**Enclosed paint testing workcell**

**Who needs it**
- Coatings laboratories measure dried test panels by hand. Results vary with the operator, and nights are lost.

**What it must do**
- Identify each barcoded steel panel, then record colour, gloss, surface profile and an image.
- Handle 100 panels in 6 hours, unattended. Panels measure 101.6 x 203.2 x 0.8 mm; special ones weigh up to 0.5 kg.
- Never touch the painted face while handling.
- Present each panel to within 0.5 mm.

**What it must fit**
- Colour instrument: 14 kg, 286 mm wide, four M6 threads at 224 x 230 mm in its base. Its port must touch the paint.
- Gloss meter: touches the paint. Profile sensor: 100 mm stand-off.
- Screen: VESA 100.
- Supply: 230 V, at most 900 W; air at 6 bar, G1/4.

**Room and people**
- Floor space 1.7 x 2.3 m with doors shut, screen and connections included. Ceiling 2.4 m. Mass up to 550 kg.
- Nothing the operator lifts in daily use exceeds 8 kg.
- The keyboard surface takes 150 N from a leaning hand.
- Electrical service leaves the instruments undisturbed.

**Safety**
- EN ISO 12100 and EN 60204-1. Doors stay locked while anything moves.
- After an emergency stop no panel falls, and work resumes without re-referencing.

**Volume and cost**
- Three cells a year, each adapted a little to its laboratory.
- Build cost up to EUR 70,000, without the customer's instruments.

**Maker**
- A special-machine builder with machining, sheet metal, welding, printing, woodworking and electronics assembly, and regular suppliers of castings, mouldings, profiles, finishing and automation parts.

The designer's answer:

Sizes are in mm.

**1. What the brief amounts to**

- A hundred panels in 6 hours leaves 216 s each.
- A standard panel weighs 0.13 kg (101.6 x 203.2 x 0.8 x 7.85e-6), so the 0.5 kg special panel sets the payload: 4.9 N.
- The colour instrument weighs a hundred times as much as a panel. The panels travel and the instruments stand still.

**2. Four stacks of 25**

The gripper needs 15 between panels. One stack of 100 would be 1,485 high, in a hood opening of 1,020. Two stacks of 50 need at least 335 more vertical travel than the 400 I choose (49 x 15 - 400), which lifts the Z motor's top from 1,868 to 2,203 or more, through the roof at 2,160. Each cassette would also weigh about 12 kg.

Four cassettes of 25 weigh about 6.6 kg each when full: panels 3.3, combs 2.5, ends and handle 0.8. They need about 370 of Z travel (24 x 15, plus lift and clearance); the axis has 400. The top panel, lifted to leave its slot, lies at 1,505; the cups reach 1,513.

All four stand on a drawer that runs 700 out through the side door, so the cassettes are changed outside the door or in its opening. A spring plunger locks it at home.

**3. A gantry to fetch, a shuttle to measure**

A six-axis arm could fetch the panels, but it takes a large share of the budget and its elbow sweeps the room where the instruments hang. Three straight axes of 1,000 x 600 x 400 use catalogue guides, and leave only one hanging column to steer past the cassettes.

The gantry could also hold each panel under the instruments, but its slender blade would then take the contact force. A separate shuttle with 650 of travel carries a nest past reader, gloss meter, profiler, camera and colour instrument in one line.

**4. Holding a panel without touching paint**

- Four 15 mm suction cups carry the panel from below.
- Between neighbouring panels there is 14.2. Blade and cups take 9, which leaves 5.2 for entry.
- The blade is therefore only 6 thick. If Z stalls at its 650 N peak on the cups, I estimate 440 MPa at the neck. 6061 would yield, and so would 7075, at about 460, if the front cups alone took the force: 600 (440 x 169 / 124). The Z drive must be limited to 400 N, about 370 MPa; that limit is not in the model yet. At 4.9 N the stress is about 3 MPa.
- Acetal combs support the panel's underside along its two long edges. A 2 mm lip stops it sliding out.
- In the nest, eight tapered pins guide the edges in from 3 aside and leave 0.2 either way.

**5. Touching two ports with the same force**

An air lift raises the nest 25. Both contact ports lie 22 above the lowered panel, so each presses the nest down 3 on its springs. Four springs at 0.535 N/mm, compressed 10, give 21 N; less about 7 N of nest weight, that leaves 14 N on a calibration standard and about 13 N on a panel, which adds its own weight. Ball bushings keep the nest level. The profiler scans with the lift down, at its 100 stand-off.

**6. Driving the axes**

The X rails stand 840 apart, with guide blocks only 62 apart along each. Driven from one side, 0.01 of play would become 0.14 at the other. Two belts on one 20 mm cross shaft drive both sides. At 45 N per belt the shaft's twist costs 0.01 (716 N mm x 720 / (77,000 x 15,708) x 15.9).

Belts suit the two fast axes, X and Y, and cost less than long screws. Z and the slower shuttle use 12 mm ball screws. Closed-loop steppers are cheaper than servos and fast enough.

| Axis | Needs | Has |
|---|---|---|
| X, about 20.5 kg | 21 N at 1 m/s², plus seal drag | 90 N, 300 mm/s |
| Y, about 8.5 kg | 9 N, plus drag | 55 N, 300 mm/s |
| Z, about 1.5 kg with payload | 15 N | 400 N, 80 mm/s |
| Shuttle, about 3 kg with payload | 3 N at 1 m/s², plus drag | 150 N, 100 mm/s |
| Lift | about 30 N | 90 N at 6 bar |

- At the X limit the pulley needs 1.4 N m (90 x 15.9). The motor's 2 N m through 4:1 is ample.
- The Z brake's 0.4 N m holds 500 N on the 5 mm lead.
- A Z stall twists the single Y rail with 205 N m (650 N x 0.316 m). That rail is size 20 and has a screw in all 13 holes; whether the few beside the blocks take the pull must be worked out.

**7. One plate for everything that must stay aligned**

Gantry legs, bridge posts and drawer all stand on a 15 mm aluminium deck. The hood does not touch the gantry, so a push on a door reaches the axes only by way of the base.

The frame splits at 980 into base and hood. With full-height posts, the deck and its legs would have to come down through the top frame with 2 to spare on each side. Split, the deck drops onto the open base and the hood comes down over it.

A welded frame would need machining after welding and a new fixture for each variant. Bolted profile changes with a saw length, which suits three adapted cells a year.

**8. Doors, screen and base**

- The front door folds into two 492 leaves, so an open door projects half as far.
- Sliding sashes open 432 at the side for the drawer.
- Controls and sensor hub stand in the base behind the rear skin. On the instruments' bridge, work on the hub could disturb the instruments. Mains and air enter on a separate panel that stays connected when that skin is off.
- The shelf's support hangs on two M6 bolts, 60 above its lower edge: 150 N at the front edge puts 263 N in each (150 x 210 / 60 / 2).

**9. Making it, three at a time**

- *Profiles:* sawn, drilled and tapped in jigs, anodised. Concealed pins and set screws join the frame.
- *Skins:* flat 2 mm aluminium, laser cut and coated, with no bends.
- *Panes:* 5 mm polycarbonate, routed. The 1,410 pane grows about 1.2 more than its frame over 20 K; the gasket's 2 mm rubber back gives way at each end.
- *Brackets, carriages, nest:* milled from 6061 plate. At this number no casting pattern pays.
- *Combs:* milled acetal, where a mould would never pay.
- *Pins and cross shaft:* turned from 303 stainless.
- *Bought:* guides, screws, belts, motors, slides, hinges, locks, instruments and controls.

**10. Leads that move**

Seven lines share the X chain; four go on through the Y chain. Two air tubes and a sensor lead follow the shuttle. The vacuum tube follows Z in a free loop.

**11. Order of assembly**

1. Build the base; add feet, floor and the wired backplate.
2. Fit legs, posts and bridge to the deck, lower it in, and add the drawer.
3. Lower the hood over the legs and fasten it from inside the base.
4. Fit the shuttle, X beams and cross shaft.
5. Build the cross beam with its Z unit on the bench and set it on the X blocks. Square it, then clamp the belts; slots in the clamps span more than one tooth.
6. Add instruments and cassettes.
7. Glaze, hang doors, fit roof, shelf, skins and screen, and connect the leads.

For service, the skins unscrew and the front door opens onto the instruments.

**12. Check against the brief**

- *100 panels in 6 hours:* capacity met with standard panels. Of specials, four cassettes of nine hold only 36; whether a night ever needs more is a question for the buyer. Handling takes about 45 s at rated speeds, leaving some 170 s for measuring; to be tested with the instruments.
- *Identification and measurements:* every station is fitted; results to be tested.
- *0.5 kg payload:* met by drives and cups; at 0.85 bar the cups hold 42 N (4 x 125 x 0.085) against 4.9. A steel panel of that weight is 3.1 thick and leaves 2.9 for the blade's entry, so picking it is to be tested.
- *Paint untouched in handling:* met; only the two contact ports touch it.
- *Within 0.5 mm:* the nest gives 0.2; the shuttle's share is to be tested.
- *Instrument, screen and air interfaces:* met, with four M6 at 224 x 230, VESA 100, and G1/4 at 6 bar.
- *Floor space:* met, about 1.48 x 2.07 m of 1.7 x 2.3. *Height:* met, 2.165 m under 2.4.
- *Mass:* estimated at 410 to 465 kg, under 550; to be weighed.
- *Lifted load:* met, 6.6 kg of 8 with standard panels. A tall cassette full of 0.5 kg specials would miss at about 16 kg, so specials get four shorter cassettes of their own, delivered with the cell. These have the same ends and handle, and combs 185 high with nine slots at the same pitch (2 x 28 + 8 x 15 + 9). Full, each weighs about 6.5 kg (9 x 0.5 + 1.2 + 0.8). The tall ones, which specials also fit, are marked for standard panels only. The model shows only the tall set, which stands in the drawer; the short set and the marking are still missing and must be there before release. The cassette sensors see only the lower ends, which are the same, so the operator must enter at the PC which set is in; a wrong entry could run the blade into a short cassette's top. Sensors at the tall combs' height, one per cassette, must be added to check the entry.
- *Shelf, 150 N:* met. Even if one bolt took the whole pull, that is 525 N (150 x 210 / 60); a stainless M6 yields at about 9,000. The laminate sees 12 MPa of some 80, even if only 100 of its width carries (150 x 130 x 6 / 100 / 10²).
- *230 V, 900 W:* PC, screen and colour instrument take 280 W, the motor supply at most 240 W, the 24 V circuits about 100 W and supply losses some 60 W. That is about 680 W; a 480 W motor supply could take it to 920 W. At full force and speed the four axes give 91 W (90 x 0.3 + 55 x 0.3 + 400 x 0.08 + 150 x 0.1); whether the rest covers the losses in motors and drives is to be tested, as is the total.
- *Electrical service:* met; controls and sensor hub stand in the base, away from the instruments.
- *Standards and locked doors:* locks are fitted on all four leaves; conformity needs a risk assessment and electrical tests. The front door misses: its middle handle gives way at about 420 N, because its 500 N lock sits nearer the hinge, and a hard pull would open it onto the moving gantry. In a power failure these locks hold only 30 N while the gantry coasts. Both front locks must be replaced by ones that keep the door shut, with or without power, against the hardest pull at either handle, which has to be worked out. Whether the sash bolts stay shot without power must be confirmed. The new front locks are not yet in the model and must be in before release.
- *Stop and resume:* Z brake, vacuum check valve and absolute encoders provide it; to be tested.
- *Three a year:* no product-specific moulds or casting patterns are needed. Whether suppliers stock every profile section drawn must be asked; a missing one needs its own die.
- *Cost:* not costed; parts and hours must be added up against the EUR 70,000. Profiles, flat skins, belts and steppers serve it.

Trade-offs, some still open:

- The blade could bend in a full Z stall until the drive is limited; whether it then stays straight is to be tested.
- Only the controller keeps the column clear of cassettes and bridge; its no-go zones must be set and proved at low speed first.
- The colour station lies 5 from the shuttle's end of travel.
- Lowering the hood needs about 3.1 m of headroom, so that is done in our shop, not under a 2.4 m ceiling.

design.py (build123d, millimetres) builds the pieces and their assembly, and ends with product, the parts list, where each made piece names the folder of its shop programs. Its other words: bodies: what moves as one, the first standing still; joins: how the copies of a body hold; joints: a tree, each at 0 in the pose drawn; couples: gears, screws, belts and cables; springs: their two ends; cables: drawn only; order: each copy with the way it comes from, and how far; show: about six seconds of the product at work; carries: the load of its use; yearly: how many are made in a year; spec: the ratings, loads, sizes and flows of such a product; drives: what moves each axis; tools: tool points with their payload; unit: two parts of one bought reducer or screw. Part 1 of 6:

FILE: design.py
"""Paint analysis cell: a gantry brings coated panels from four cassettes to a shuttle, which shows them to gloss, profile, camera and colour stations."""

import functools
import math
from collections import defaultdict, namedtuple
from contextlib import contextmanager

from build123d import *


# ---- Frame. Along a wall, s runs to the right as seen from outside, and depth runs inward from its outer face.
WIDTH, DEPTH, PROFILE = 1160, 1580, 80
SPAN_X, SPAN_Y = WIDTH - 2 * PROFILE, DEPTH - 2 * PROFILE
BASE_Z, SEAM_Z, TOP_Z = 70, 980, 2160
SKIN_Z = (BASE_Z + PROFILE, SEAM_Z - PROFILE)
PANE_Z = (SEAM_Z + PROFILE, TOP_Z - PROFILE)
PANE_H = PANE_Z[1] - PANE_Z[0]
OUTER_LINE, INNER_LINE = 20, 60  # the 40 mm grid of the profile
FRAME_WALL, FRAME_WEB, FRAME_CORE, FRAME_LAND = 2.2, 11, 10, 9
POST_PORTS, POST_PORT_R, POST_LAND = (22, 68), 61.5, 12  # angles and radius of the two screw ports
PIN_LENGTH, PIN_GROOVE = 32, 20  # concealed connector
UPRIGHT_S, PC_BAR_Z, MULLION_S = 750, 505, 380
PC_BAY = SPAN_X - UPRIGHT_S - PROFILE
SLIDE_BAY = SPAN_Y - MULLION_S - PROFILE
BEARER_S, BEARER_SCREW_S, FLOOR_SCREW_S = (280, 710, 1140), (190, 810), (250, 1170)
TIE_PIN_S, TIE_SCREW_S, TIE_GRIP = 120, 1300, 14  # between hood and base
FOOT_PLATE_T, FOOT_AT, FOOT_SCREW_S, FOOT_PAD_D = 16, 33, 60, 76

# ---- Skins, buttons, roof
SKIN_T, SKIN_RECESS, SKIN_GAP, SKIN_SCREW_EDGE = 2, 1, 1, 10
SKIN_SCREW_Z = (300, 750)
FRONT_SCREW_S, SIDE_SCREW_S = (150, 600), (140, 710, 1280)
REAR_SCREW_S, INLET_W = (150, 680), 90
INLET_S = SPAN_X - INLET_W
REAR_UPRIGHT_S = INLET_S - PROFILE
BUTTON_BOX, BUTTON_PITCH, BUTTON_Z = 72, 52, 863
RESET_S, STOP_S, SIDE_STOP_S = 883, 961, 1366
FAN_PITCH, LEFT_FAN, REAR_FAN = 105, (1100, 300), (170, 770)
ISOLATOR_AT, MAINS_AT, VALVE_LEAD_AT, AIR_UNIT_AT, AIR_AT = [(INLET_W / 2, z) for z in (830, 670, 480, 370, 190)]  # on the inlet panel
AIR_UNIT_PITCH, BACKING_S, BACKING_L, BACKING_PITCH = 50, 940, 100, 70
MONITOR_LEAD_AT = (1330, 840)
ROOF_INSET, EARTH_S, DECK_EARTH_AT, FLOOR_EARTH_AT = 100, 720, (480, 1420), (115, 1300)

# ---- Glazing and doors
PANE_T, PANE_SLOT, GASKET_BACK, STRIP_H, STRIP_FLOOR = 5, 7, 2, 15, 3
GASKET_LIP = 1.2  # squeezed to 1 in its groove
DOOR_BAR, DOOR_GAP, DOOR_GROOVE = 40, 4, 8
LOCK_GAP = 8  # at the free edge, which swings 5 toward the post as the door folds
LEAF_W, LEAF_H = (SPAN_X - 2 * DOOR_GAP - LOCK_GAP) / 2, PANE_H - 2 * DOOR_GAP
HINGE_OUT, HINGE_SHORT, HINGE_BARREL = 6, 110, 10
HINGE_PIN_D, HINGE_PIN_L, HINGE_BUSH = 5, 130, (7, 12)
HINGE_HOLE = 5  # for M4, with room for the scatter of the holes' pitch
HINGE_PLAY = 0.8  # end play, on the side that carries no weight
HINGE_LONG = LEAF_H - 2 * HINGE_SHORT - 2 - HINGE_PLAY
HINGE_SHORT_SCREWS, HINGE_LONG_SCREWS = (55, 95), (45, HINGE_LONG / 2, HINGE_LONG - 45)
HANDLE_Z, HANDLE_PITCH, HANDLE_OUT, HANDLE_D = 1400, 128, 44, 12
SASH_BAR, SASH_T, SASH_CORE, SASH_W, SASH_LIFT = 32, 16, 12, 500, 8
SASH_PLAY, SASH_DEPTHS = 1.5, (2.5, 21.5)
SASH_H = PANE_H - 2 * SASH_LIFT - SASH_PLAY
TRACK_FLOOR, TRACK_H = 4, 15
LOCK_Z, LOCK_H, LOCK_PITCH, FOLD_LOCK_S, ARMATURE_PITCH = 1423, 135, 100, 600, 50
SWITCH_Z, SWITCH_L, SWITCH_T, SWITCH_PITCH, BOLT_D, BOLT_L, BOLT_STROKE = 1990, 60, 32, 40, 8, 30, 10
MAGNET_L, MAGNET_W, MAGNET_T, MAGNET_PITCH = 52, 16, 6, 36
STRIKE_GAP, BOLT_ROOM = 1, (12, 4)  # between a strike and its switch; diameter and depth of the room behind a strike
SWITCH_FACE = SASH_DEPTHS[1] + SASH_T + MAGNET_T + STRIKE_GAP

# ---- Operator's station
SHELF_W, SHELF_D, SHELF_T, SUPPORT_L, CAP_T = 660, 210, 10, 504, 4
SUPPORT_BOLTS, SHELF_SCREWS, SHELF_LEAD = (-150, 150), (-200, 100), (215, 40)  # from the middle
LEAD_D = 20  # way for the keyboard's and mouse's leads
MONITOR_AT, MONITOR_TURN, MONITOR_W, MONITOR_H, MONITOR_T = (-88, -205, 1426), 50, 490, 296, 45
ARM_Z, ARM_PITCH, ELBOW_AT, ELBOW_D = 1400, 110, (59, 155, -128), 90
PC_W, PC_D, PC_H, PC_RECESS = 165, 380, 350, 8

# ---- Deck and gantry. The gantry's X runs to the rear, its Y to the right.
DECK_T, DECK_GAP = 15, 2
DECK_Z = SEAM_Z + DECK_T
DECK_BUSHES, BUSH_D = ((115, 1320), (1045, 1320), (115, 440), (1045, 440), (115, 1440)), 40
X_BEAM_X, X_BEAM_Y, X_BEAM_Z = (160, 1000), (340, 1495), 1650
LEG_X, LEG_Y = (180, 980), (560, 1420)
POST_Y, POST_TOP = 320, 1855
X_TRAVEL, Y_TRAVEL, Z_TRAVEL, SHUTTLE_TRAVEL, LIFT_TRAVEL, NEST_FLOAT = 1000, 600, 400, 650, 25, 6
X_POSE, Y_POSE, Z_POSE, SHUTTLE_POSE = 228, 520, 140, 25  # from the front, left and low ends
STATION_Y, LEFT_END, COLOUR_X = 180, 280, 925
RESERVE, X_RESERVE = 10, 18  # of Y and shuttle, and of X, beyond the place where the nest is loaded
PULLEY_R, BELT_T, BELT_W, PULLEY_TEETH, BELT_PITCH = 15.35, 1.65, 15, 20, 5  # HTD 5M
BELT_R, BELT_OFF, CLAMP_PITCH, CLAMP_L = PULLEY_R + BELT_T, 42, 24, 68
SHAFT_Y, X_IDLER_Y, X_MOTOR_DROP, END_BLOCK_L = 1535, 385, 100, 65
X_RAIL_Y, X_RAIL_L, X_BLOCKS, X_CLAMP_Y = 341, 1160, (-112, -50), -58
X_GRIP_Y, PHASING = -42, 3  # the middle of an X belt's clamp, and how far it can be shifted either way
TRIP, OVERRUN, HOME_GAP = 2, 5, 9  # past the travel's end: a limit switch trips, a buffer is met, a home switch's face stands
PLATE_T = 10
CROSS_L, CROSS_Z = 940, X_BEAM_Z + 118
Y_RAIL_L, Y_BLOCKS, Y_BELT_Z, Y_IDLER_X, Y_MOTOR_X = 780, (-41, 41), CROSS_Z + 64, 150, 970
COLUMN_Z, COLUMN_BOLT_Z, COLUMN_FACE = (1085, CROSS_Z + 40), (CROSS_Z - 13, CROSS_Z + 22), 100
SCREW_H, HOUSING_L, HOUSING_W, WALL_T = 26, 70, 42, 12  # ball screw drives
THRUST_PROUD, THREAD_UNDER = 0.4, 1  # a thrust pair stands out of its seat and overhangs its journal, so that cap and lock nut clamp the narrowest rings too
THRUST_CAP_D, THRUST_CAP_T = 36, 3
Z_SCREW_L, Z_HOUSING_Z, Z_RAIL_Z, Z_RAIL_L = 460, 1686, 1100, 560
Z_PLATE_H, Z_BLOCKS, Z_LOW, PANEL_REACH = 140, (32, 105), 1110, 210
BLADE_W, BLADE_T, CUP_H, CUP_AT = 50, 6, 3, (15, 45)
X_FRONT = STATION_Y + COLUMN_FACE + SCREW_H + PANEL_REACH - X_RESERVE
GANTRY_Y, CARRIAGE_X, BLADE_Z = X_FRONT + X_POSE, LEFT_END + Y_POSE, Z_LOW + Z_POSE
CHAIN_T, X_CHAIN_R, Y_CHAIN_R = 16, 75, 60

# ---- Shuttle and stations
SHUTTLE_X, SHUTTLE_Y, SHUTTLE_Z = (130, 1060), 260, 1136
SHUTTLE_RAIL_L, SHUTTLE_SCREW_L, SHUTTLE_HOUSING_X, SHUTTLE_PLATE_W = 725, 710, 909, 100
NEST_X, CYLINDER_Z, CYLINDER_H = LEFT_END + SHUTTLE_POSE, 1111, 58
NEST_BASE_Z, NEST_BASE_T, NEST_Z, NEST_T, NEST_W, NEST_L = 1182, 8, 1212, 10, 136, 220
NEST_BASE_L, NEST_POSTS, GLOSS_TILE_X, TILE_X = 142, (58, 45), 73, (100, 130)
PANEL_W, PANEL_L, PANEL_THICK = 101.6, 203.2, 0.8  # the standard 4 x 8 in test panel
PORT_PRESS = NEST_FLOAT / 2  # a port presses the lifted nest down on its springs: 14 N on a panel or a standard
PORT_Z = NEST_Z + NEST_T + PANEL_THICK + LIFT_TRAVEL - PORT_PRESS
BRIDGE_Z = 1430
STATION_X, STATION_Z, HANGER_X = (325, 620), 1298, (330, 520)
READER_X, GLOSS_X, LASER_X, CAMERA_X, HOOD_Z = 365, 440, 562, 690, 1338
COLOUR_Z, COLOUR_W, COLOUR_FRONT = (1312, 1688), 286, 75
CLIMATE_AT, CLIMATE_W, CLIMATE_D = (290, 1680), 66, 25
CASSETTE_PITCH, CASSETTE_Y, SLOTS, SLOT_PITCH = 141, 830, 25, 15
CASSETTE_X = [440 + k * CASSETTE_PITCH for k in range(4)]
COMB_T, COMB_GAP, COMB_Y, FIRST_SLOT, SLOT_W, CASSETTE_END_T = 12, 92, (-114, 114), 28, 9, 6
COMB_H = 2 * FIRST_SLOT + (SLOTS - 1) * SLOT_PITCH + SLOT_W
DRAWER_X, DRAWER_Z, DRAWER_L, DRAWER_W, RUNNER_W, RUNNER_H = 355, 1102, 700, 232, 19, 45  # it runs out over the side door's track
DRAWER_TOP = DRAWER_Z + PLATE_T / 2
INDEX_AT, INDEX_D, INDEX_STROKE, INDEX_THREAD = (980, CASSETTE_Y), 8, 8, 12  # the plunger that locks the drawer at home

# ---- Controls
BACKPLATE_X, BACKPLATE_Y, DIN_X, DIN_Z = (155, 1005), PROFILE + BEARER_S[2] + OUTER_LINE, 240, (750, 455)
DIN_L, BOARD_AT, BOARD_SIZE, BOARD_HOLES = 680, (840, 250), (110, 70), (100, 60)
HUB_AT, HUB_PITCH = (480, 250), 70
DUCT_W, DUCT_H, DUCT_WALL, DUCT_SLOT, DUCT_PITCH = 50, 60, 2, 9, 15
DUCT_Z, DUCT_L, RISER_Z, BASE_DUCT_Y = (865, 635, 565, 345), 738, (160, 894), (490, 1235)
AIR_RAIL_AT, AIR_RAIL_L = (215, 1060), 180
BOARD_OUTPUTS, BOARD_SUPPLY, BOARD_INPUTS, BOARD_EDGE = (-30, -10, 10, 30), -30, 20, 29  # terminals along the lower and the upper edge

# ---- Standard sizes
PITCH = {3: 0.5, 4: 0.7, 5: 0.8, 6: 1, 8: 1.25, 12: 1.75, 16: 2}
CLEAR = {3: 3.4, 4: 4.5, 5: 5.5, 6: 6.6, 8: 9}
COUNTERBORE = {3: 6.5, 4: 8, 5: 10, 6: 11, 8: 14}
CAP_HEAD = {3: (5.5, 2.5), 4: (7, 3), 5: (8.5, 4), 6: (10, 5), 8: (13, 6)}  # ISO 4762: head, key
BUTTON_HEAD = {3: (5.7, 2), 4: (7.6, 2.5), 5: (9.5, 3), 6: (10.5, 4), 8: (14, 5)}  # ISO 7380: head, key
NEMA23, NEMA17 = (57, 47.14, 38.1, 5, 35), (42, 31, 22, 3, 25)  # flange, hole square, pilot, thread, rotor
GUIDES = {12: (8, 25, 3, 4.5, 27, 45, 13, (20, 20)), 15: (15, 60, 4, 5.3, 34, 61, 28, (26, 26)), 20: (17.5, 60, 5, 8.5, 44, 77, 30, (36, 32))}  # rail: height, pitch, screw, counterbore; block: width, length, height, holes
SLOT_LIP, SLOT_DEPTH = 4, 12.5  # slot 8
PRESS = 0.02  # by which a seat is under its bearing or dowel
EDGE_BREAK, PAINTED_BREAK = 0.3, 0.4  # chamfer on cut edges that a hand meets, and on those under powder coat
CLINCH = {3: (4.2, 6.3, 1.5), 4: (5.4, 7.9, 2)}  # self-clinching nut: shank, body, height
SMALL_BUFFER, BUFFER = (10, 8), (15, 20)
WASHER_T = 0.8  # ISO 7089 M4

X, Y, Z = Vector(1, 0, 0), Vector(0, 1, 0), Vector(0, 0, 1)
LOW, ON_FLOOR = (Align.MIN,) * 3, (Align.CENTER, Align.CENTER, Align.MIN)
EXTRUSION, PLATE, SHEET, STEEL_SHEET = "aluminium 6063-T6", "aluminium 6061-T6", "aluminium 5052-H32", "galvanised steel DX51D"
SATIN, BLACK, BRIGHT, SKIN_GREY, BLACK_PAINT, DARK_PANE = "#d6d7d4 anodised", "#141518 anodised", "aluminium", "#cbcac5 paint", "#141518 paint", "#070a12 plastic"


# ======== Features ========

Drilling = namedtuple("Drilling", "label at way d depth thread counterbore countersink fit through")
pieces, makers, blanks, folds, modelling = {}, {}, {}, {}, []
drillings, threads = defaultdict(list), defaultdict(list)


def piece(name, **entry):
    """Enters a piece in the parts list, and keeps its holes and threads under its name."""
    def enter(make):
        @functools.cache
        @functools.wraps(make)
        def build():
            modelling.append(name)
            part = make()
            modelling.pop()
            return part
        pieces[name], makers[name], build.piece = entry, build, name
        return build
    return enter


def made(name, material, finish, **more):
    return piece(name, folder=name.lower().replace(" ", "_"), material=material, finish=finish, **more)


def bought(name, title, finish, grams, material="steel", **more):
    return piece(name, bought=title, finish=finish, grams=grams, material=material, **more)


def at(origin, z=Z, x=None):
    """A place: the piece's origin, and where its z and x point."""
    return Location(Plane(origin=origin, x_dir=x or (X if abs(z.X) < 0.9 else Y), z_dir=z))


def square(a, b=None):
    return [(i * a / 2, j * (b or a) / 2) for i in (-1, 1) for j in (-1, 1)]


def block(x, y, z, mode=Mode.ADD):
    with Locations((x[0], y[0], z[0])):
        Box(x[1] - x[0], y[1] - y[0], z[1] - z[0], align=LOW, mode=mode)


def rod(start, way, d, length, mode=Mode.ADD):
    with Locations(at(start, way)):
        Cylinder(d / 2, length, align=ON_FLOOR, mode=mode)


def drill(label, spots, way, d, depth, thread=0, counterbore=None, countersink=0, fit=False, through=False):
    """Holes from the spots along way. The hole list is kept for the screws and for the machines."""
    name = modelling[-1]
    blanks.setdefault(name, BuildPart._get_context().part)
    drillings[name] += [Drilling(label, Vector(p), way, d, depth, thread, counterbore, countersink, fit, through) for p in spots]
    with Locations(*[at(p, way) for p in spots]):
        Cylinder(d / 2, depth, align=ON_FLOOR, mode=Mode.SUBTRACT)
        if counterbore:
            Cylinder(counterbore[0] / 2, counterbore[1], align=ON_FLOOR, mode=Mode.SUBTRACT)
        if countersink:
            Cone(countersink / 2, d / 2, (countersink - d) / 2, align=ON_FLOOR, mode=Mode.SUBTRACT)
        if thread and not through and "bought" not in pieces[name]:
            Cylinder((thread - PITCH[thread]) / 2, depth + 2 * PITCH[thread], align=ON_FLOOR, mode=Mode.SUBTRACT)


def thread(male, start, way, d, length, pitch=None):
    threads[modelling[-1]].append({"male": male, "d": d, "pitch": pitch or PITCH[d], "from": list(Vector(start)), "to": list(Vector(start) + way * length)})


def tapped(spots, way, m, depth, through=False, label=""):
    drill(label, spots, way, m, depth, thread=m, through=through)
    for p in spots:
        thread(False, p, way, m, depth)


def clearance(label, spots, way, m, depth, counterbore=0, countersunk=False):
    drill(label, spots, way, CLEAR[m], depth, counterbore=(COUNTERBORE[m], counterbore) if counterbore else None, countersink=2.24 * m * countersunk, through=True)


def seat(label, spots, way, d, depth, through=False):
    """An H7 hole with a lead-in."""
    drill(label, spots, way, d, depth, countersink=d + 0.8, fit=True, through=through)


def stud(start, way, m, length, pitch=None):
    rod(start, way, m, length)
    thread(True, start, way, m, length, pitch)


def rounded(x, y, r):
    """A rectangle with round corners."""
    with BuildSketch() as outline:
        with Locations(((x[0] + x[1]) / 2, (y[0] + y[1]) / 2)):
            RectangleRounded(x[1] - x[0], y[1] - y[0], r)
    return outline.sketch


def outline(points, r=0, plane=Plane.XY):
    """A polygon, with round corners if r is given."""
    with BuildSketch(plane) as shape:
        with BuildLine():
            FilletPolyline(*points, radius=r, close=True) if r else Polyline(*points, close=True)
        make_face()
    return shape.sketch


def slab(x, y, z, r, mode=Mode.ADD):
    extrude(Pos(0, 0, z[0]) * rounded(x, y, r), amount=z[1] - z[0], dir=Z, mode=mode)


def barbed_stem(d, wall, root, grip, barb, arms):
    """A slit tube along z, from root to past a wall whose far side is z = grip; its barbs spring out behind that wall."""
    r, tip = d / 2 - 0.05, grip + 2.5
    with BuildPart() as stem:
        revolve(outline([(r - wall, root), (r, root), (r, grip + 0.05), (d / 2 + barb, grip + 0.05), (r - 0.3, tip), (r - wall, tip)], plane=Plane.XZ), Axis.Z)
        with Locations((0, 0, root)):
            with PolarLocations(r, arms):
                Box(3 * wall, d / 12, tip - root, align=ON_FLOOR, mode=Mode.SUBTRACT)
    return stem.part


def folded(line, width, t):
    """Sheet of thickness t, centred on a line in y and z, bent at an inside radius of t, from x = 0 to width."""
    with BuildSketch(Plane.YZ) as section:
        with BuildLine():
            FilletPolyline(*line, radius=1.5 * t)
        trace(line_width=t)
    extrude(section.sketch, amount=width, dir=X)
    folds[modelling[-1]] = (line, width, t)


# ======== Standard parts ========

def make_screw(kind, m, length):
    head, key = {"ISO4762": CAP_HEAD[m], "ISO7380": BUTTON_HEAD[m], "ISO10642": (2.24 * m, BUTTON_HEAD[m][1]), "ISO4026": (m, m / 2)}[kind]
    top, tip = {"ISO4762": m, "ISO7380": 0.55 * m}.get(kind, 0), min(0.12 * m, 0.6)
    with BuildPart() as screw:
        with BuildSketch(Plane.XZ):
            with BuildLine():
                shank = [(0, top), (0, -length), (m / 2 - tip, -length), (m / 2, tip - length)]
                if kind == "ISO7380":
                    Polyline(*shank, (m / 2, 0), (head / 2, 0), (head / 2, 0.08 * m))
                    RadiusArc((head / 2, 0.08 * m), (0.38 * m, top), -1.1 * m)
                    Line((0.38 * m, top), (0, top))
                elif kind == "ISO4762":
                    Polyline(*shank, (m / 2, 0), (head / 2, 0), (head / 2, 0.9 * m), (head / 2 - 0.09 * m, top), close=True)
                else:
                    Polyline(*shank, *[(m / 2, (m - head) / 2)] * (head > m), (head / 2, 0), close=True)
            make_face()
        revolve(axis=Axis.Z)
        with BuildSketch(Plane.XY.offset(top)):
            RegularPolygon(key / 2, 6, major_radius=False)
        extrude(amount=-0.45 * m, mode=Mode.SUBTRACT)
    return screw.part


def standard_screw(title, kind, m, length, locked=False):
    name = f"{title} M{m}x{length}" + ", thread lock" * locked
    if name not in pieces:
        piece(name, bought=f"{kind} M{m}x{length}", finish="stainless steel")(lambda: make_screw(kind, m, length)).length = length
    return makers[name]


cap = functools.partial(standard_screw, "Cap screw", "ISO4762")
button = functools.partial(standard_screw, "Button screw", "ISO7380")
sunk = functools.partial(standard_screw, "Countersunk screw", "ISO10642")
grub = functools.partial(standard_screw, "Set screw", "ISO4026")


def ring(bore, outside, width):
    with BuildPart() as part:
        with BuildSketch():
            Circle(outside / 2)
            Circle(bore / 2, mode=Mode.SUBTRACT)
        extrude(amount=width)
    return part.part


def hexagon_nut(m, across, height):
    with BuildPart() as nut:
        with BuildSketch():
            RegularPolygon(across / 2, 6, major_radius=False)
            Circle(m / 2, mode=Mode.SUBTRACT)
        extrude(amount=height)
    return nut.part


@piece("Foot nut", bought="ISO4035 M16", finish="zinc steel")
def make_foot_nut():
    return hexagon_nut(16, 24, 8)


@piece("Earth nut", bought="ISO4032 M4", finish="zinc steel")
def make_earth_nut():
    return hexagon_nut(4, 7, 3.2)


def clinch_nut(m):
    shank, body, height = CLINCH[m]
    with BuildPart() as nut:
        rod((0, 0, 0), Z, body, height)
        rod((0, 0, 0), -Z, shank, 0.9)
        rod((0, 0, -0.9), Z, m, height + 0.9, Mode.SUBTRACT)
    return nut.part


@piece("Clinch nut M3", bought="CLINCH M3", finish="zinc steel")
def make_clinch_nut_m3():
    return clinch_nut(3)


@piece("Clinch nut M4", bought="CLINCH M4", finish="zinc steel")
def make_clinch_nut_m4():
    return clinch_nut(4)


@piece("Clamp washer", bought="ISO7089 M4", finish="stainless steel")
def make_clamp_washer():
    return ring(4.3, 9, WASHER_T)


@bought("Connector pin", "concealed profile connector pin 10 x 32, M8", "zinc steel", 22)
def make_connector_pin():
    """A set screw bears on the groove's outer flank before it reaches the neck, and so draws the joint shut."""
    with BuildPart() as pin:
        r, neck = FRAME_CORE / 2 - 0.15, 2.75
        revolve(outline([(0, 0), (r, 0), (r, PIN_GROOVE - 6.5), (neck, PIN_GROOVE - 4.4), (neck, PIN_GROOVE + neck - 0.1), (r, PIN_GROOVE + r - 0.1), (r, PIN_LENGTH - 1), (r - 1, PIN_LENGTH), (0, PIN_LENGTH)], plane=Plane.XZ), Axis.Z)
        stud((0, 0, 0), -Z, 8, 11)
        with BuildSketch(Plane.XY.offset(PIN_LENGTH)):
            RegularPolygon(2.5, 6, major_radius=False)
        extrude(amount=-5, mode=Mode.SUBTRACT)
    return pin.part


@bought("Slot nut", "T-slot nut for slot 8, M6", "zinc steel", 13)
def make_slot_nut():
    with BuildPart() as nut:
        half = [(3.8, -1), (3.8, -SLOT_LIP), (8, -SLOT_LIP), (8, -7), (4, -11)]
        extrude(outline(half + [(-y, z) for y, z in half[::-1]], plane=Plane.YZ), amount=9, both=True)
        tapped([(0, 0, -1)], -Z, 6, 10, through=True)
    return nut.part


# ======== Frame ========
# A member lies along x, with its outer face at y = 0 and its underside at z = 0.

@functools.cache
def frame_section():
    """Smooth 80 x 80 profile: two connector cores on the inner line, two screw lands on the outer one."""
    with BuildSketch() as hollow:
        add(rounded((FRAME_WALL, PROFILE - FRAME_WALL), (FRAME_WALL, PROFILE - FRAME_WALL), 1))
        for core, wall in ((OUTER_LINE, 0), (INNER_LINE, PROFILE)):
            with Locations((INNER_LINE, core)):
                Circle(FRAME_CORE / 2 + 3.2, mode=Mode.SUBTRACT)
            with Locations((INNER_LINE, (core + wall) / 2)):
                Rectangle(FRAME_WEB, OUTER_LINE, mode=Mode.SUBTRACT)
            with Locations((INNER_LINE + OUTER_LINE / 2, core)):
                Rectangle(OUTER_LINE, FRAME_WEB, mode=Mode.SUBTRACT)
            with Locations((OUTER_LINE, wall)):
                RectangleRounded(FRAME_LAND, 2 * FRAME_LAND, 1, mode=Mode.SUBTRACT)
    with BuildSketch(Plane.YZ) as section:
        add(rounded((0, PROFILE), (0, PROFILE), 1))
        add(hollow.sketch, mode=Mode.SUBTRACT)
        with Locations((INNER_LINE, OUTER_LINE), (INNER_LINE, INNER_LINE)):
            Circle(FRAME_CORE / 2, mode=Mode.SUBTRACT)
    return section.sketch


GRID = (OUTER_LINE, INNER_LINE)
WEB_DEPTH = OUTER_LINE - FRAME_CORE / 2 + 2


def frame_member(length):
    """The sawn length, with the set screws' threads for the connectors at both ends."""
    extrude(frame_section(), amount=length, dir=X)
    tapped([(s, PROFILE, z) for s in (PIN_GROOVE, length - PIN_GROOVE) for z in GRID], -Y, 8, WEB_DEPTH, through=True, label="connector")


def in_land(stations, top, m=5):
    tapped([(s, OUTER_LINE, PROFILE * top) for s in stations], -Z if top else Z, m, FRAME_LAND, through=True)


def in_web(stations, top, m, label=""):
    tapped([(s, INNER_LINE, PROFILE * top) for s in stations], -Z if top else Z, m, WEB_DEPTH, through=True, label=label)


def about(middle, pitch):
    return (middle - pitch / 2, middle + pitch / 2)


def strip_screws(start, length):
    between = () if length < 500 else about(length / 2, 320) if length == PANE_H else (length / 2,)
    return [start + s for s in (PROFILE, *between, length - PROFILE)]


def roof_screws(length):
    return (ROOF_INSET, length / 2, length - ROOF_INSET)


def side_base_rail(top):
    frame_member(SPAN_Y)
    in_land(SIDE_SCREW_S, top)
    tapped([(s, PROFILE, z) for s in (BEARER_S[::2] if top else BEARER_S) for z in GRID], -Y, 8, WEB_DEPTH, through=True, label="bearer")


def front_base_rail(top):
    frame_member(SPAN_X)
    in_land(FRONT_SCREW_S, top)
    in_web([UPRIGHT_S + g for g in GRID], top, 8, "upright")


def rear_base_rail(top):
    frame_member(SPAN_X)
    in_land([*REAR_SCREW_S, INLET_S + INLET_W / 2], top)
    in_web([REAR_UPRIGHT_S + g for g in GRID], top, 8, "upright")


def right_hood_rail(top):
    frame_member(SPAN_Y)
    in_land(strip_screws(0, MULLION_S), top)
    in_web([MULLION_S + g for g in GRID], top, 8, "upright")
    in_web(strip_screws(SPAN_Y - SLIDE_BAY, SLIDE_BAY), top, 5)


def left_hood_rail(top):
    frame_member(SPAN_Y)
    in_land(strip_screws(0, SPAN_Y), top)


def tie_sockets():
    """On each side a connector pin locates the hood, and a screw from below, whose head bears on the upper web, draws the other end down."""
    drill("", [(TIE_PIN_S, INNER_LINE, PROFILE)], -Z, FRAME_CORE, PIN_LENGTH + 2, through=True)
    tapped([(TIE_PIN_S, PROFILE, PROFILE - PIN_GROOVE)], -Y, 8, WEB_DEPTH, through=True, label="tie")
    clearance("hood", [(TIE_SCREW_S, INNER_LINE, 0)], Z, 8, PROFILE, counterbore=PROFILE - TIE_GRIP)


def tie_threads():
    in_web([TIE_PIN_S], False, 8, "tie")
    in_web([TIE_SCREW_S], False, 8)


@made("Front bottom rail", EXTRUSION, SATIN)
def make_front_bottom_rail():
    with BuildPart() as rail:
        front_base_rail(top=True)
        in_web((FOOT_SCREW_S, SPAN_X - FOOT_SCREW_S), False, 8)
    return rail.part


@made("Side bottom rail", EXTRUSION, SATIN)
def make_side_bottom_rail():
    with BuildPart() as rail:
        side_base_rail(top=True)
        in_web((FOOT_SCREW_S, SPAN_Y - FOOT_SCREW_S), False, 8)
        in_web(FLOOR_SCREW_S, True, 8)
    return rail.part


@made("Rear bottom rail", EXTRUSION, SATIN)
def make_rear_bottom_rail():
    with BuildPart() as rail:
        rear_base_rail(top=True)
        in_web((FOOT_SCREW_S, SPAN_X - FOOT_SCREW_S), False, 8)
    return rail.part


@made("Front waist rail", EXTRUSION, SATIN)
def make_front_waist_rail():
    with BuildPart() as rail:
        front_base_rail(top=False)
        in_land(about(BACKING_S, BACKING_PITCH), False, 4)
        clearance("support", [(SPAN_X / 2 + s, PROFILE, INNER_LINE) for s in SUPPORT_BOLTS], -Y, 6, PROFILE / 2)  # the heads bear on the web
        clearance("", [(SPAN_X / 2 + s, 0, INNER_LINE) for s in SUPPORT_BOLTS], Y, 6, 2 * FRAME_WALL)
        drill("lead", [(SPAN_X / 2 + SHELF_LEAD[0], PROFILE, PROFILE / 2)], -Y, LEAD_D, PROFILE, through=True)
    return rail.part


@made("Side waist rail", EXTRUSION, SATIN)
def make_side_waist_rail():
    with BuildPart() as rail:
        side_base_rail(top=False)
        tie_sockets()
        in_land(about(SIDE_STOP_S, BACKING_PITCH), False, 4)
    return rail.part


@made("Rear waist rail", EXTRUSION, SATIN)
def make_rear_waist_rail():
    with BuildPart() as rail:
        rear_base_rail(top=False)
        tapped([(EARTH_S, PROFILE, OUTER_LINE)], -Y, 6, WEB_DEPTH, through=True, label="earth")
    return rail.part


@made("Bearer", EXTRUSION, SATIN)
def make_bearer():
    with BuildPart() as rail:
        frame_member(SPAN_X)
        in_web(BEARER_SCREW_S, True, 8)
        in_web([x - PROFILE for x, _ in DECK_BUSHES[:2]], False, 4)
        tapped([(s, PROFILE, OUTER_LINE) for s in BEARER_SCREW_S], -Y, 8, WEB_DEPTH, through=True)
    return rail.part


@made("Upright", EXTRUSION, SATIN)
def make_upright():
    with BuildPart() as rail:
        frame_member(SKIN_Z[1] - SKIN_Z[0])
        in_land([z - SKIN_Z[0] for z in SKIN_SCREW_Z], True)
        in_land([SKIN_SCREW_Z[1] - SKIN_Z[0]], False)
        in_web([PC_BAR_Z + g - SKIN_Z[0] for g in GRID], False, 8, "bar")
    return rail.part


@made("Rear upright", EXTRUSION, SATIN)
def make_rear_upright():
    with BuildPart() as rail:
        frame_member(SKIN_Z[1] - SKIN_Z[0])
        for top in (True, False):
            in_land([z - SKIN_Z[0] for z in SKIN_SCREW_Z], top)
    return rail.part


@made("PC bar", EXTRUSION, SATIN)
def make_pc_bar():
    with BuildPart() as rail:
        frame_member(PC_BAY)
        in_land([PC_BAY / 2], True)
    return rail.part


@made("Front sill rail", EXTRUSION, SATIN)
def make_front_sill_rail():
    with BuildPart() as rail:
        frame_member(SPAN_X)
    return rail.part


@made("Right sill rail", EXTRUSION, SATIN)
def make_right_sill_rail():
    with BuildPart() as rail:
        right_hood_rail(top=True)
        tie_threads()
    return rail.part


@made("Left sill rail", EXTRUSION, SATIN)
def make_left_sill_rail():
    with BuildPart() as rail:
        left_hood_rail(top=True)
        tie_threads()
    return rail.part


@made("Rear sill rail", EXTRUSION, SATIN)
def make_rear_sill_rail():
    with BuildPart() as rail:
        frame_member(SPAN_X)
        in_land(strip_screws(0, SPAN_X), True)
    return rail.part


@made("Front top rail", EXTRUSION, SATIN)
def make_front_top_rail():
    with BuildPart() as rail:
        frame_member(SPAN_X)
        in_land(roof_screws(SPAN_X), True)
        in_web(about(FOLD_LOCK_S, LOCK_PITCH), False, 5)
    return rail.part


@made("Right top rail", EXTRUSION, SATIN)
def make_right_top_rail():
    with BuildPart() as rail:
        right_hood_rail(top=False)
        in_land(roof_screws(SPAN_Y), True)
    return rail.part


@made("Left top rail", EXTRUSION, SATIN)
def make_left_top_rail():
    with BuildPart() as rail:
        left_hood_rail(top=False)
        in_land(roof_screws(SPAN_Y), True)
    return rail.part


@made("Rear top rail", EXTRUSION, SATIN)
def make_rear_top_rail():
    with BuildPart() as rail:
        frame_member(SPAN_X)
        in_land(strip_screws(0, SPAN_X), False)
        in_land(roof_screws(SPAN_X), True)
    return rail.part


@made("Mullion", EXTRUSION, SATIN)
def make_mullion():
    with BuildPart() as rail:
        frame_member(PANE_H)
        in_land(strip_screws(0, PANE_H), True)
        in_web(about(SWITCH_Z - PANE_Z[0], SWITCH_PITCH), False, 5)
    return rail.part


# A post stands along z in the quarter +x, +y. One wall ends at its face y = 0, the next starts at its face x = 0.

def polar(r, angle):
    return (r * math.cos(math.radians(angle)), r * math.sin(math.radians(angle)))


PORTS = [polar(POST_PORT_R, a) for a in POST_PORTS]


@functools.cache
def post_section():
    with BuildSketch() as hollow:
        Circle(PROFILE - FRAME_WALL - 0.3)
        with Locations((FRAME_WALL, FRAME_WALL)):
            Rectangle(PROFILE, PROFILE, align=Align.MIN, mode=Mode.INTERSECT)
        for line, w, h in ((OUTER_LINE, FRAME_WEB, POST_LAND), (INNER_LINE, FRAME_LAND, FRAME_LAND)):
            with Locations(Location((line, 0)), Location((0, line), 90)):
                RectangleRounded(w, 2 * h, 1, mode=Mode.SUBTRACT)
        for port, angle in zip(PORTS, POST_PORTS):
            with Locations(Location(port, angle)):
                Circle(6.5, mode=Mode.SUBTRACT)
                Rectangle(20, FRAME_LAND, align=(Align.MIN, Align.CENTER), mode=Mode.SUBTRACT)
    with BuildSketch() as section:
        Circle(PROFILE)
        Rectangle(PROFILE, PROFILE, align=Align.MIN, mode=Mode.INTERSECT)
        add(hollow.sketch, mode=Mode.SUBTRACT)
        with Locations(*PORTS):
            Circle(3.4, mode=Mode.SUBTRACT)
    return section.sketch


def in_post(face, depth, heights, m, label=""):
    line = PROFILE - depth
    tapped([(line, 0, z) if face == "end" else (0, line, z) for z in heights], Y if face == "end" else X, m, POST_LAND if depth == INNER_LINE else FRAME_LAND, through=True, label=label)


def post(height):
    extrude(post_section(), amount=height)
    for face in ("end", "start"):
        in_post(face, INNER_LINE, (*GRID, *[height - g for g in GRID]), 8, face)


def base_post():
    post(SEAM_Z - BASE_Z)
    for face in ("end", "start"):
        in_post(face, OUTER_LINE, [z - BASE_Z for z in SKIN_SCREW_Z], 5)
    tapped([(*p, 0) for p in PORTS], Z, 8, 22)


def hood_post(*glazed):
    post(TOP_Z - SEAM_Z)
    for face in glazed:
        in_post(face, OUTER_LINE, strip_screws(PROFILE, PANE_H), 5)


@made("Base post", EXTRUSION, SATIN)
def make_base_post():
    with BuildPart() as part:
        base_post()
    return part.part


@made("PC bay post", EXTRUSION, SATIN)
def make_pc_bay_post():
    with BuildPart() as part:
        base_post()
        in_post("end", INNER_LINE, [PC_BAR_Z + g - BASE_Z for g in GRID], 8, "end")
    return part.part


@made("Hinge post", EXTRUSION, SATIN)
def make_hinge_post():
    with BuildPart() as part:
        hood_post("start")
        in_post("end", OUTER_LINE, [PROFILE + DOOR_GAP + z for s in HINGE_SHORT_SCREWS for z in (s, LEAF_H - s)], 4)
    return part.part


@made("Switch post", EXTRUSION, SATIN)
def make_switch_post():
    with BuildPart() as part:
        hood_post("start")
        in_post("end", INNER_LINE, about(SWITCH_Z - SEAM_Z, SWITCH_PITCH), 5)
    return part.part


@made("Glazed post", EXTRUSION, SATIN)
def make_glazed_post():
    with BuildPart() as part:
        hood_post("start", "end")
    return part.part


@made("Monitor post", EXTRUSION, SATIN)
def make_monitor_post():
    with BuildPart() as part:
        hood_post("end")
        in_post("start", INNER_LINE, about(LOCK_Z - SEAM_Z, LOCK_PITCH), 5)
        tapped([(*polar(PROFILE, POST_PORTS[0]), z) for z in about(ARM_Z - SEAM_Z, ARM_PITCH)], -Vector(polar(1, POST_PORTS[0])), 6, 16, through=True)
    return part.part


@made("Foot plate", PLATE, SATIN)
def make_foot_plate():
    with BuildPart() as plate:
        with BuildSketch():
            with BuildLine():
                Polyline((0, PROFILE), (-PROFILE, PROFILE), (-PROFILE, 0), (0, -PROFILE), (PROFILE, -PROFILE), (PROFILE, 0))
                RadiusArc((PROFILE, 0), (0, PROFILE), -PROFILE)
            make_face()
        extrude(amount=FOOT_PLATE_T)
        clearance("frame", [(*p, 0) for p in PORTS + [(OUTER_LINE, -FOOT_SCREW_S), (-FOOT_SCREW_S, OUTER_LINE)]], Z, 8, FOOT_PLATE_T, countersunk=True)
        tapped([(FOOT_AT, FOOT_AT, 0)], Z, 16, FOOT_PLATE_T, through=True)
    return plate.part


@bought("Levelling foot", "levelling foot M16 x 60, pad 76", "#8d908c paint", 420)
def make_levelling_foot():
    with BuildPart() as foot:
        r = FOOT_PAD_D / 2
        revolve(outline([(0, 0), (r, 0), (r, 9), (r - 3, 12), (r - 14, 13), (r - 15, 19), (12, 23), (0, 23)], plane=Plane.XZ), Axis.Z)
        with BuildSketch(Plane.XY.offset(23)):
            RegularPolygon(9.5, 6, major_radius=False)
        extrude(amount=9)
        stud((0, 0, 32), Z, 16, 60)
    return foot.part


# ======== Skins ========
# A skin lies in x and y, with the wall's s along x, the height above its opening's lower edge along y, and its outside up.

@bought("Panel block", "die-cast panel fixing block 22 x 25 x 18 with earthing claws, M5", "zinc steel", 48, "zinc")
def make_panel_block():
    with BuildPart() as part:
        front = SKIN_RECESS + SKIN_T
        slab((-11, 11), (front, front + 25), (0, 18), 2)
        clearance("frame", [(0, OUTER_LINE, 18)], -Z, 5, 18, counterbore=6)
        tapped([(0, front, SKIN_SCREW_EDGE)], Y, 5, 9)
    return part.part


@made("Backing strip", SHEET, BRIGHT)
def make_backing_strip():
    """Under the waist rail, it backs a skin's upper edge where a stop button is struck."""
    with BuildPart() as strip:
        slab(about(0, BACKING_L), (SKIN_RECESS + SKIN_T, OUTER_LINE + 10), (0, CAP_T), 2)
        clearance("frame", [(x, OUTER_LINE, CAP_T) for x in about(0, BACKING_PITCH)], -Z, 4, CAP_T, countersunk=True)
    return strip.part


def skin(width, height, stations, heights, top=True):
    slab((SKIN_GAP, width - SKIN_GAP), (SKIN_GAP, height - SKIN_GAP), (0, SKIN_T), 1)
    edge = SKIN_SCREW_EDGE
    spots = [(s, z) for s in stations for z in (edge, height - edge)[:1 + top]] + [(s, z) for s in (edge, width - edge) for z in heights]
    clearance("blocks", [(*p, SKIN_T) for p in spots], -Z, 5, SKIN_T)


def wall_skin(width, stations):
    skin(width, SKIN_Z[1] - SKIN_Z[0], stations, [z - SKIN_Z[0] for z in SKIN_SCREW_Z])


def on_skin(spot):
    return (spot[0], spot[1] - SKIN_Z[0], SKIN_T)


def button_holes(s, z):
    drill("", [(s, z, SKIN_T)], -Z, 32, SKIN_T, through=True)
    clearance("", [(s + u, z + v, SKIN_T) for u, v in square(BUTTON_PITCH)], -Z, 4, SKIN_T)


def fan_grille(spot):
    s, z, _ = on_skin(spot)
    with BuildSketch() as slots:
        with Locations((s, z)):
            with GridLocations(0, 10, 1, 9):
                SlotOverall(90, 5)
    extrude(slots.sketch, amount=SKIN_T, mode=Mode.SUBTRACT)
    clearance("fan", [(s + u, z + v, SKIN_T) for u, v in square(FAN_PITCH)], -Z, 4, SKIN_T)


@made("Front skin", SHEET, SKIN_GREY)
def make_front_skin():
    with BuildPart() as sheet:
        wall_skin(UPRIGHT_S, FRONT_SCREW_S)
    return sheet.part


@made("Right skin", SHEET, SKIN_GREY)
def make_right_skin():
    with BuildPart() as sheet:
        wall_skin(SPAN_Y, SIDE_SCREW_S)
        button_holes(SIDE_STOP_S, BUTTON_Z - SKIN_Z[0])
    return sheet.part


@made("Left skin", SHEET, SKIN_GREY)
def make_left_skin():
    with BuildPart() as sheet:
        wall_skin(SPAN_Y, SIDE_SCREW_S)
        fan_grille(LEFT_FAN)
        drill("", [on_skin(MONITOR_LEAD_AT)], -Z, BUSH_D, SKIN_T, through=True)
    return sheet.part


@made("Rear skin", SHEET, SKIN_GREY)
def make_rear_skin():
    with BuildPart() as sheet:
        wall_skin(REAR_UPRIGHT_S, REAR_SCREW_S)
        fan_grille(REAR_FAN)
    return sheet.part


@made("Inlet panel", SHEET, SKIN_GREY)
def make_inlet_panel():
    """It keeps mains and air connected while the rear skin is off."""
    with BuildPart() as sheet:
        wall_skin(INLET_W, [INLET_W / 2])
        s, z, _ = on_skin(ISOLATOR_AT)
        button_holes(s, z)
        drill("", [on_skin(spot) for spot in (MAINS_AT, VALVE_LEAD_AT, AIR_AT)], -Z, 20.4, SKIN_T, through=True)
        s, z, _ = on_skin(AIR_UNIT_AT)
        clearance("air", [(u, z, 0) for u in about(s, AIR_UNIT_PITCH)], Z, 5, SKIN_T)
    return sheet.part


COVER_S, COVER_Z = SPAN_X - PC_BAY, PC_BAR_Z + PROFILE


@made("Button cover", SHEET, SKIN_GREY)
def make_button_cover():
    with BuildPart() as sheet:
        skin(PC_BAY, SKIN_Z[1] - COVER_Z, [PC_BAY / 2], [SKIN_SCREW_Z[1] - COVER_Z], top=False)
        for s in (RESET_S, STOP_S):
            button_holes(s - COVER_S, BUTTON_Z - COVER_Z)
    return sheet.part


@made("Roof", SHEET, "#2a2224 paint")
def make_roof():
    with BuildPart() as sheet:
        slab((0, WIDTH), (0, DEPTH), (0, SKIN_T), PROFILE)
        spots = [(PROFILE + s, y) for s in roof_screws(SPAN_X) for y in (OUTER_LINE, DEPTH - OUTER_LINE)] + [(x, PROFILE + s) for s in roof_screws(SPAN_Y) for x in (OUTER_LINE, WIDTH - OUTER_LINE)]
        clearance("frame", [(*p, SKIN_T) for p in spots], -Z, 5, SKIN_T)
    return sheet.part


GUIDE_X, GUIDE_Y = (PROFILE + BEARER_SCREW_S[1], WIDTH - INNER_LINE), (PROFILE + BEARER_S[0], PROFILE + FLOOR_SCREW_S[0])


@made("Floor", SHEET, SKIN_GREY)
def make_floor():
    with BuildPart() as sheet:
        slab((45, WIDTH - 45), (PROFILE + 2, DEPTH - PROFILE - 2), (0, SKIN_T), 3)
        rear = PROFILE + BEARER_S[2]
        left, right = [[(x, PROFILE + s, SKIN_T) for s in FLOOR_SCREW_S] for x in (INNER_LINE, WIDTH - INNER_LINE)]
        clearance("frame", [*left, right[1], (PROFILE + BEARER_SCREW_S[0], GUIDE_Y[0], SKIN_T)], -Z, 8, SKIN_T)
        clearance("", [(x, y, SKIN_T) for x, y in zip(GUIDE_X, GUIDE_Y)] + [(PROFILE + s, rear, SKIN_T) for s in BEARER_SCREW_S], -Z, 8, SKIN_T)
    return sheet.part


def button_plate():
    with BuildPart() as plate:
        slab(about(0, BUTTON_BOX), about(0, BUTTON_BOX), (0, 20), 4)
        fillet(plate.edges().group_by(Axis.Z)[-1], 2)
        drill("", [(0, 0, 20)], -Z, 22, 20)  # 22 mm operator of IEC 60947-5-1
        thread(False, (0, 0, 0), Z, 22, 20, 1.5)
        clearance("housing", [(*p, 20) for p in square(BUTTON_PITCH)], -Z, 4, 20, counterbore=5)
    return plate.part

STOP_UNIT, RESET_UNIT, ISOLATOR_UNIT = "emergency stop button on its plate, 2 NC contacts, M12 socket, 24 V 2 A", "reset push button on its plate, 1 NO contact, M12 socket, 24 V 2 A", "lockable mains isolator switch 230 V 20 A"


@bought("Stop plate", STOP_UNIT, "#d2b414 plastic", 45, "PC")
def make_stop_plate():
    return button_plate()


@bought("Stop button", STOP_UNIT, "#f0453c plastic", 40, "PC")
def make_stop_button():
    with BuildPart() as knob:
        revolve(outline([(0, 0), (11, 0), (11, 20), (15, 20), (15, 38), (19, 41), (19, 56), (16, 60), (0, 61)], plane=Plane.XZ), Axis.Z)
        thread(True, (0, 0, 0), Z, 22, 20, 1.5)
    return knob.part


@bought("Reset plate", RESET_UNIT, "#e9ebee plastic", 45, "PC")
def make_reset_plate():
    return button_plate()


@bought("Reset button", RESET_UNIT, "#3f8fd8 plastic", 25, "PC")
def make_reset_button():
    with BuildPart() as knob:
        revolve(outline([(0, 0), (11, 0), (11, 20), (15, 20), (14.5, 29), (12, 29), (12, 27), (11, 27), (11, 31), (0, 31.5)], plane=Plane.XZ), Axis.Z)
        thread(True, (0, 0, 0), Z, 22, 20, 1.5)
    return knob.part


@bought("Isolator plate", ISOLATOR_UNIT, "#d2b414 plastic", 45, "PC")
def make_isolator_plate():
    return button_plate()


@bought("Isolator knob", ISOLATOR_UNIT, "#d02820 plastic", 30, "PC")
def make_isolator_knob():
    with BuildPart() as knob:
        revolve(outline([(0, 0), (11, 0), (11, 20), (24, 20), (23, 27), (0, 27)], plane=Plane.XZ), Axis.Z)
        slab((-6, 6), (-22, 22), (27, 42), 4)
        thread(True, (0, 0, 0), Z, 22, 20, 1.5)
    return knob.part


CONTACTS_D, SOCKET_L = 36, 12


def contact_housing(socket=True):
    with BuildPart() as box:
        slab((-32, 32), (-32, 32), (-CONTACTS_D, 0), 4)
        if socket:
            rod((0, 0, -CONTACTS_D), -Z, 15, SOCKET_L)
        tapped([(*p, 0) for p in square(BUTTON_PITCH)], -Z, 4, 9)
    return box.part


@bought("Stop contacts", STOP_UNIT, "#3a3c40 plastic", 70, "PA6 V0")
def make_stop_contacts():
    return contact_housing()


@bought("Reset contacts", RESET_UNIT, "#3a3c40 plastic", 70, "PA6 V0")
def make_reset_contacts():
    return contact_housing()


@bought("Isolator contacts", ISOLATOR_UNIT, "#3a3c40 plastic", 110, "PA6 V0")
def make_isolator_contacts():
    return contact_housing(socket=False)


# ======== Glazing and doors ========
# A strip, bar or track lies along x, with its outside at y = 0, and z pointing toward the pane.

STRIP_LEGS, MITRE_GAP = (2, 2 + PANE_SLOT), 0.4
PANE_DEPTH = STRIP_LEGS[0] + (PANE_SLOT - PANE_T) / 2


def strip_section():
    a, b = STRIP_LEGS
    return outline([(0, 0), (30, 0), (30, STRIP_FLOOR), (b + 2, STRIP_FLOOR), (b + 2, STRIP_H), (b, STRIP_H), (b, STRIP_FLOOR), (a, STRIP_FLOOR), (a, STRIP_H), (0, STRIP_H)], 0.4, Plane.YZ)


def glazing_strip(opening):
    with BuildPart() as strip:
        half = (opening - MITRE_GAP) / 2
        extrude(strip_section(), amount=half, both=True)
        extrude(outline([(-half, 0), (half, 0), (half - 20, 20), (20 - half, 20)], plane=Plane.XZ), amount=40, both=True, mode=Mode.INTERSECT)
        clearance("frame", [(s, OUTER_LINE, STRIP_FLOOR) for s in strip_screws(-opening / 2, opening)], -Z, 5, STRIP_FLOOR)
    return strip.part


@made("Upright glazing strip", EXTRUSION, SATIN)
def make_upright_glazing_strip():
    return glazing_strip(PANE_H)


@made("Short glazing strip", EXTRUSION, SATIN)
def make_short_glazing_strip():
    return glazing_strip(MULLION_S)


@made("Long glazing strip", EXTRUSION, SATIN)
def make_long_glazing_strip():
    return glazing_strip(SPAN_Y)


@made("Rear glazing strip", EXTRUSION, SATIN)
def make_rear_glazing_strip():
    return glazing_strip(SPAN_X)


NARROW_GROOVES, WIDE_GROOVES, REAR_GROOVES = [(width - 2 * STRIP_FLOOR, PANE_H - 2 * STRIP_FLOOR, STRIP_H - STRIP_FLOOR) for width in (MULLION_S, SPAN_Y, SPAN_X)]
DOOR_GROOVES, SASH_GROOVES = [(w - 2 * (bar - DOOR_GROOVE), h - 2 * (bar - DOOR_GROOVE), DOOR_GROOVE) for w, h, bar in ((LEAF_W, LEAF_H, DOOR_BAR), (SASH_W, SASH_H, SASH_BAR))]


def pane(width, height, _):
    """A pane for grooves this far apart; the gasket's back lets it grow."""
    with BuildPart() as sheet:
        slab(about(0, width - 2 * GASKET_BACK), (GASKET_BACK, height - GASKET_BACK), (0, PANE_T), 3)
    return sheet.part


def gasket(width, height, depth):
    with BuildPart() as channel:
        block(about(0, width), (0, height), (-GASKET_LIP, PANE_T + GASKET_LIP))
        block(about(0, width - 2 * depth), (depth, height - depth), (-GASKET_LIP, PANE_T + GASKET_LIP), Mode.SUBTRACT)
        block(about(0, width - 2 * GASKET_BACK), (GASKET_BACK, height - GASKET_BACK), (0, PANE_T), Mode.SUBTRACT)
    return channel.part


@made("Narrow pane", "PC", DARK_PANE)
def make_narrow_pane():
    return pane(*NARROW_GROOVES)


@bought("Narrow gasket", "glazing channel for 5 mm panes, 2.8 m", "black rubber", 112, "rubber EPDM")
def make_narrow_gasket():
    return gasket(*NARROW_GROOVES)


@made("Wide pane", "PC", DARK_PANE)
def make_wide_pane():
    return pane(*WIDE_GROOVES)


@bought("Wide gasket", "glazing channel for 5 mm panes, 4.9 m", "black rubber", 196, "rubber EPDM")
def make_wide_gasket():
    return gasket(*WIDE_GROOVES)


@made("Rear pane", "PC", DARK_PANE)
def make_rear_pane():
    return pane(*REAR_GROOVES)


@bought("Rear gasket", "glazing channel for 5 mm panes, 4.0 m", "black rubber", 160, "rubber EPDM")
def make_rear_gasket():
    return gasket(*REAR_GROOVES)


@made("Door pane", "PC", "clear")
def make_door_pane():
    return pane(*DOOR_GROOVES)


@bought("Door gasket", "glazing channel for 5 mm panes, 2.8 m", "black rubber", 112, "rubber EPDM")
def make_door_gasket():
    return gasket(*DOOR_GROOVES)


@made("Sash pane", "PC", DARK_PANE)
def make_sash_pane():
    return pane(*SASH_GROOVES)


@bought("Sash gasket", "glazing channel for 5 mm panes, 2.8 m", "black rubber", 112, "rubber EPDM")
def make_sash_gasket():
    return gasket(*SASH_GROOVES)


@functools.cache
def bar_section(depth, height, core, m, groove, web):
    """Door profile: a pane groove, and a core bore on a cross of webs."""
    with BuildSketch() as hollow:
        add(rounded((2, depth - 2), (2, height - 2), 0.5))
        with Locations((groove + PANE_SLOT / 2, height)):
            Rectangle(PANE_SLOT + 4 + 6 * (depth < DOOR_BAR), 2 * DOOR_GROOVE + 4, mode=Mode.SUBTRACT)
        with Locations((depth / 2, core)):
            Circle(m / 2 + 2.2, mode=Mode.SUBTRACT)
            Rectangle(depth, web, mode=Mode.SUBTRACT)
            if depth == DOOR_BAR:
                Rectangle(web, height, mode=Mode.SUBTRACT)
    with BuildSketch(Plane.YZ) as section:
        add(rounded((0, depth), (0, height), 0.8))
        add(hollow.sketch, mode=Mode.SUBTRACT)
        with Locations((groove + PANE_SLOT / 2, height)):
            Rectangle(PANE_SLOT, 2 * DOOR_GROOVE, mode=Mode.SUBTRACT)
        with Locations((depth / 2, core)):
            Circle((m - PITCH[m]) / 2, mode=Mode.SUBTRACT)
    return section.sketch


def door_section():
    return bar_section(DOOR_BAR, DOOR_BAR, DOOR_BAR / 2, 6, 2, 8)


def sash_section():
    return bar_section(SASH_T, SASH_BAR, SASH_CORE, 5, (SASH_T - PANE_SLOT) / 2, 10)


DOOR_STILE_L, SASH_STILE_L, DOOR_MID = LEAF_H - 2 * DOOR_BAR, SASH_H - 2 * SASH_BAR, DOOR_BAR / 2
LEAF_MID_Z = (PANE_Z[0] + PANE_Z[1]) / 2
MAGNET_RISE, MAGNET_OFF = SWITCH_Z - LEAF_MID_Z + SASH_PLAY / 2, SPAN_X - DOOR_GAP - LEAF_W / 2 - FOLD_LOCK_S  # from the middle of a sash stile, and of a door rail


def stile(section, length, core, m):
    extrude(section, amount=length / 2, both=True)
    for way in (-1, 1):
        tapped([(way * length / 2, *core)], -X * way, m, 3 * m)


def door_stile(hinge_screws, handle_x=None):
    """x = 0 is the leaf's mid height; a left stile's x points down, a right one's up."""
    stile(door_section(), DOOR_STILE_L, (DOOR_MID, DOOR_MID), 6)
    if hinge_screws:
        tapped([(x, DOOR_MID, 0) for x in hinge_screws], Z, 4, 10)
    if handle_x:
        clearance("handle", [(x, DOOR_BAR, DOOR_MID) for x in about(handle_x, HANDLE_PITCH)], -Y, 5, DOOR_BAR, countersunk=True)


def door_rail():
    extrude(door_section(), amount=LEAF_W / 2, both=True)
    clearance("stiles", [(x, DOOR_MID, 0) for x in about(0, LEAF_W - DOOR_BAR)], Z, 6, DOOR_BAR, counterbore=16)  # the heads bear on the cross web


def magnet_holes(x, y, z, depth):
    tapped([(s, y, z) for s in about(x, MAGNET_PITCH)], -Y, 4, depth, through=depth < 8, label="magnet")


def armature_holes(x):
    tapped([(s, DOOR_BAR, DOOR_MID) for s in about(x, ARMATURE_PITCH)], -Y, 4, 10, label="armature")


@made("Door rail", EXTRUSION, SATIN)
def make_door_rail():
    with BuildPart() as rail:
        door_rail()
    return rail.part


@made("Magnet rail", EXTRUSION, SATIN)
def make_magnet_rail():
    with BuildPart() as rail:
        door_rail()
        armature_holes(MAGNET_OFF)
    return rail.part


@made("Hinge stile", EXTRUSION, SATIN)
def make_hinge_stile():
    with BuildPart() as bar:
        door_stile([x - (HINGE_LONG + HINGE_PLAY) / 2 for x in HINGE_LONG_SCREWS])
    return bar.part


@made("Fold stile", EXTRUSION, SATIN)
def make_fold_stile():
    with BuildPart() as bar:
        door_stile([way * (LEAF_H / 2 - s) for way in (-1, 1) for s in HINGE_SHORT_SCREWS], HANDLE_Z - LEAF_MID_Z)
    return bar.part


@made("Lock stile", EXTRUSION, SATIN)
def make_lock_stile():
    with BuildPart() as bar:
        door_stile([], LEAF_MID_Z - HANDLE_Z)
        armature_holes(LEAF_MID_Z - HANDLE_Z)
    return bar.part


@made("Sash rail", EXTRUSION, SATIN)
def make_sash_rail():
    with BuildPart() as rail:
        extrude(sash_section(), amount=SASH_W / 2, both=True)
        clearance("stiles", [(x, SASH_T / 2, 0) for x in about(0, SASH_W - 2 * SASH_CORE)], Z, 5, SASH_BAR, counterbore=11)
    return rail.part


@made("Sash stile", EXTRUSION, SATIN)
def make_sash_stile():
    with BuildPart() as bar:
        stile(sash_section(), SASH_STILE_L, (SASH_T / 2, SASH_CORE), 5)
    return bar.part
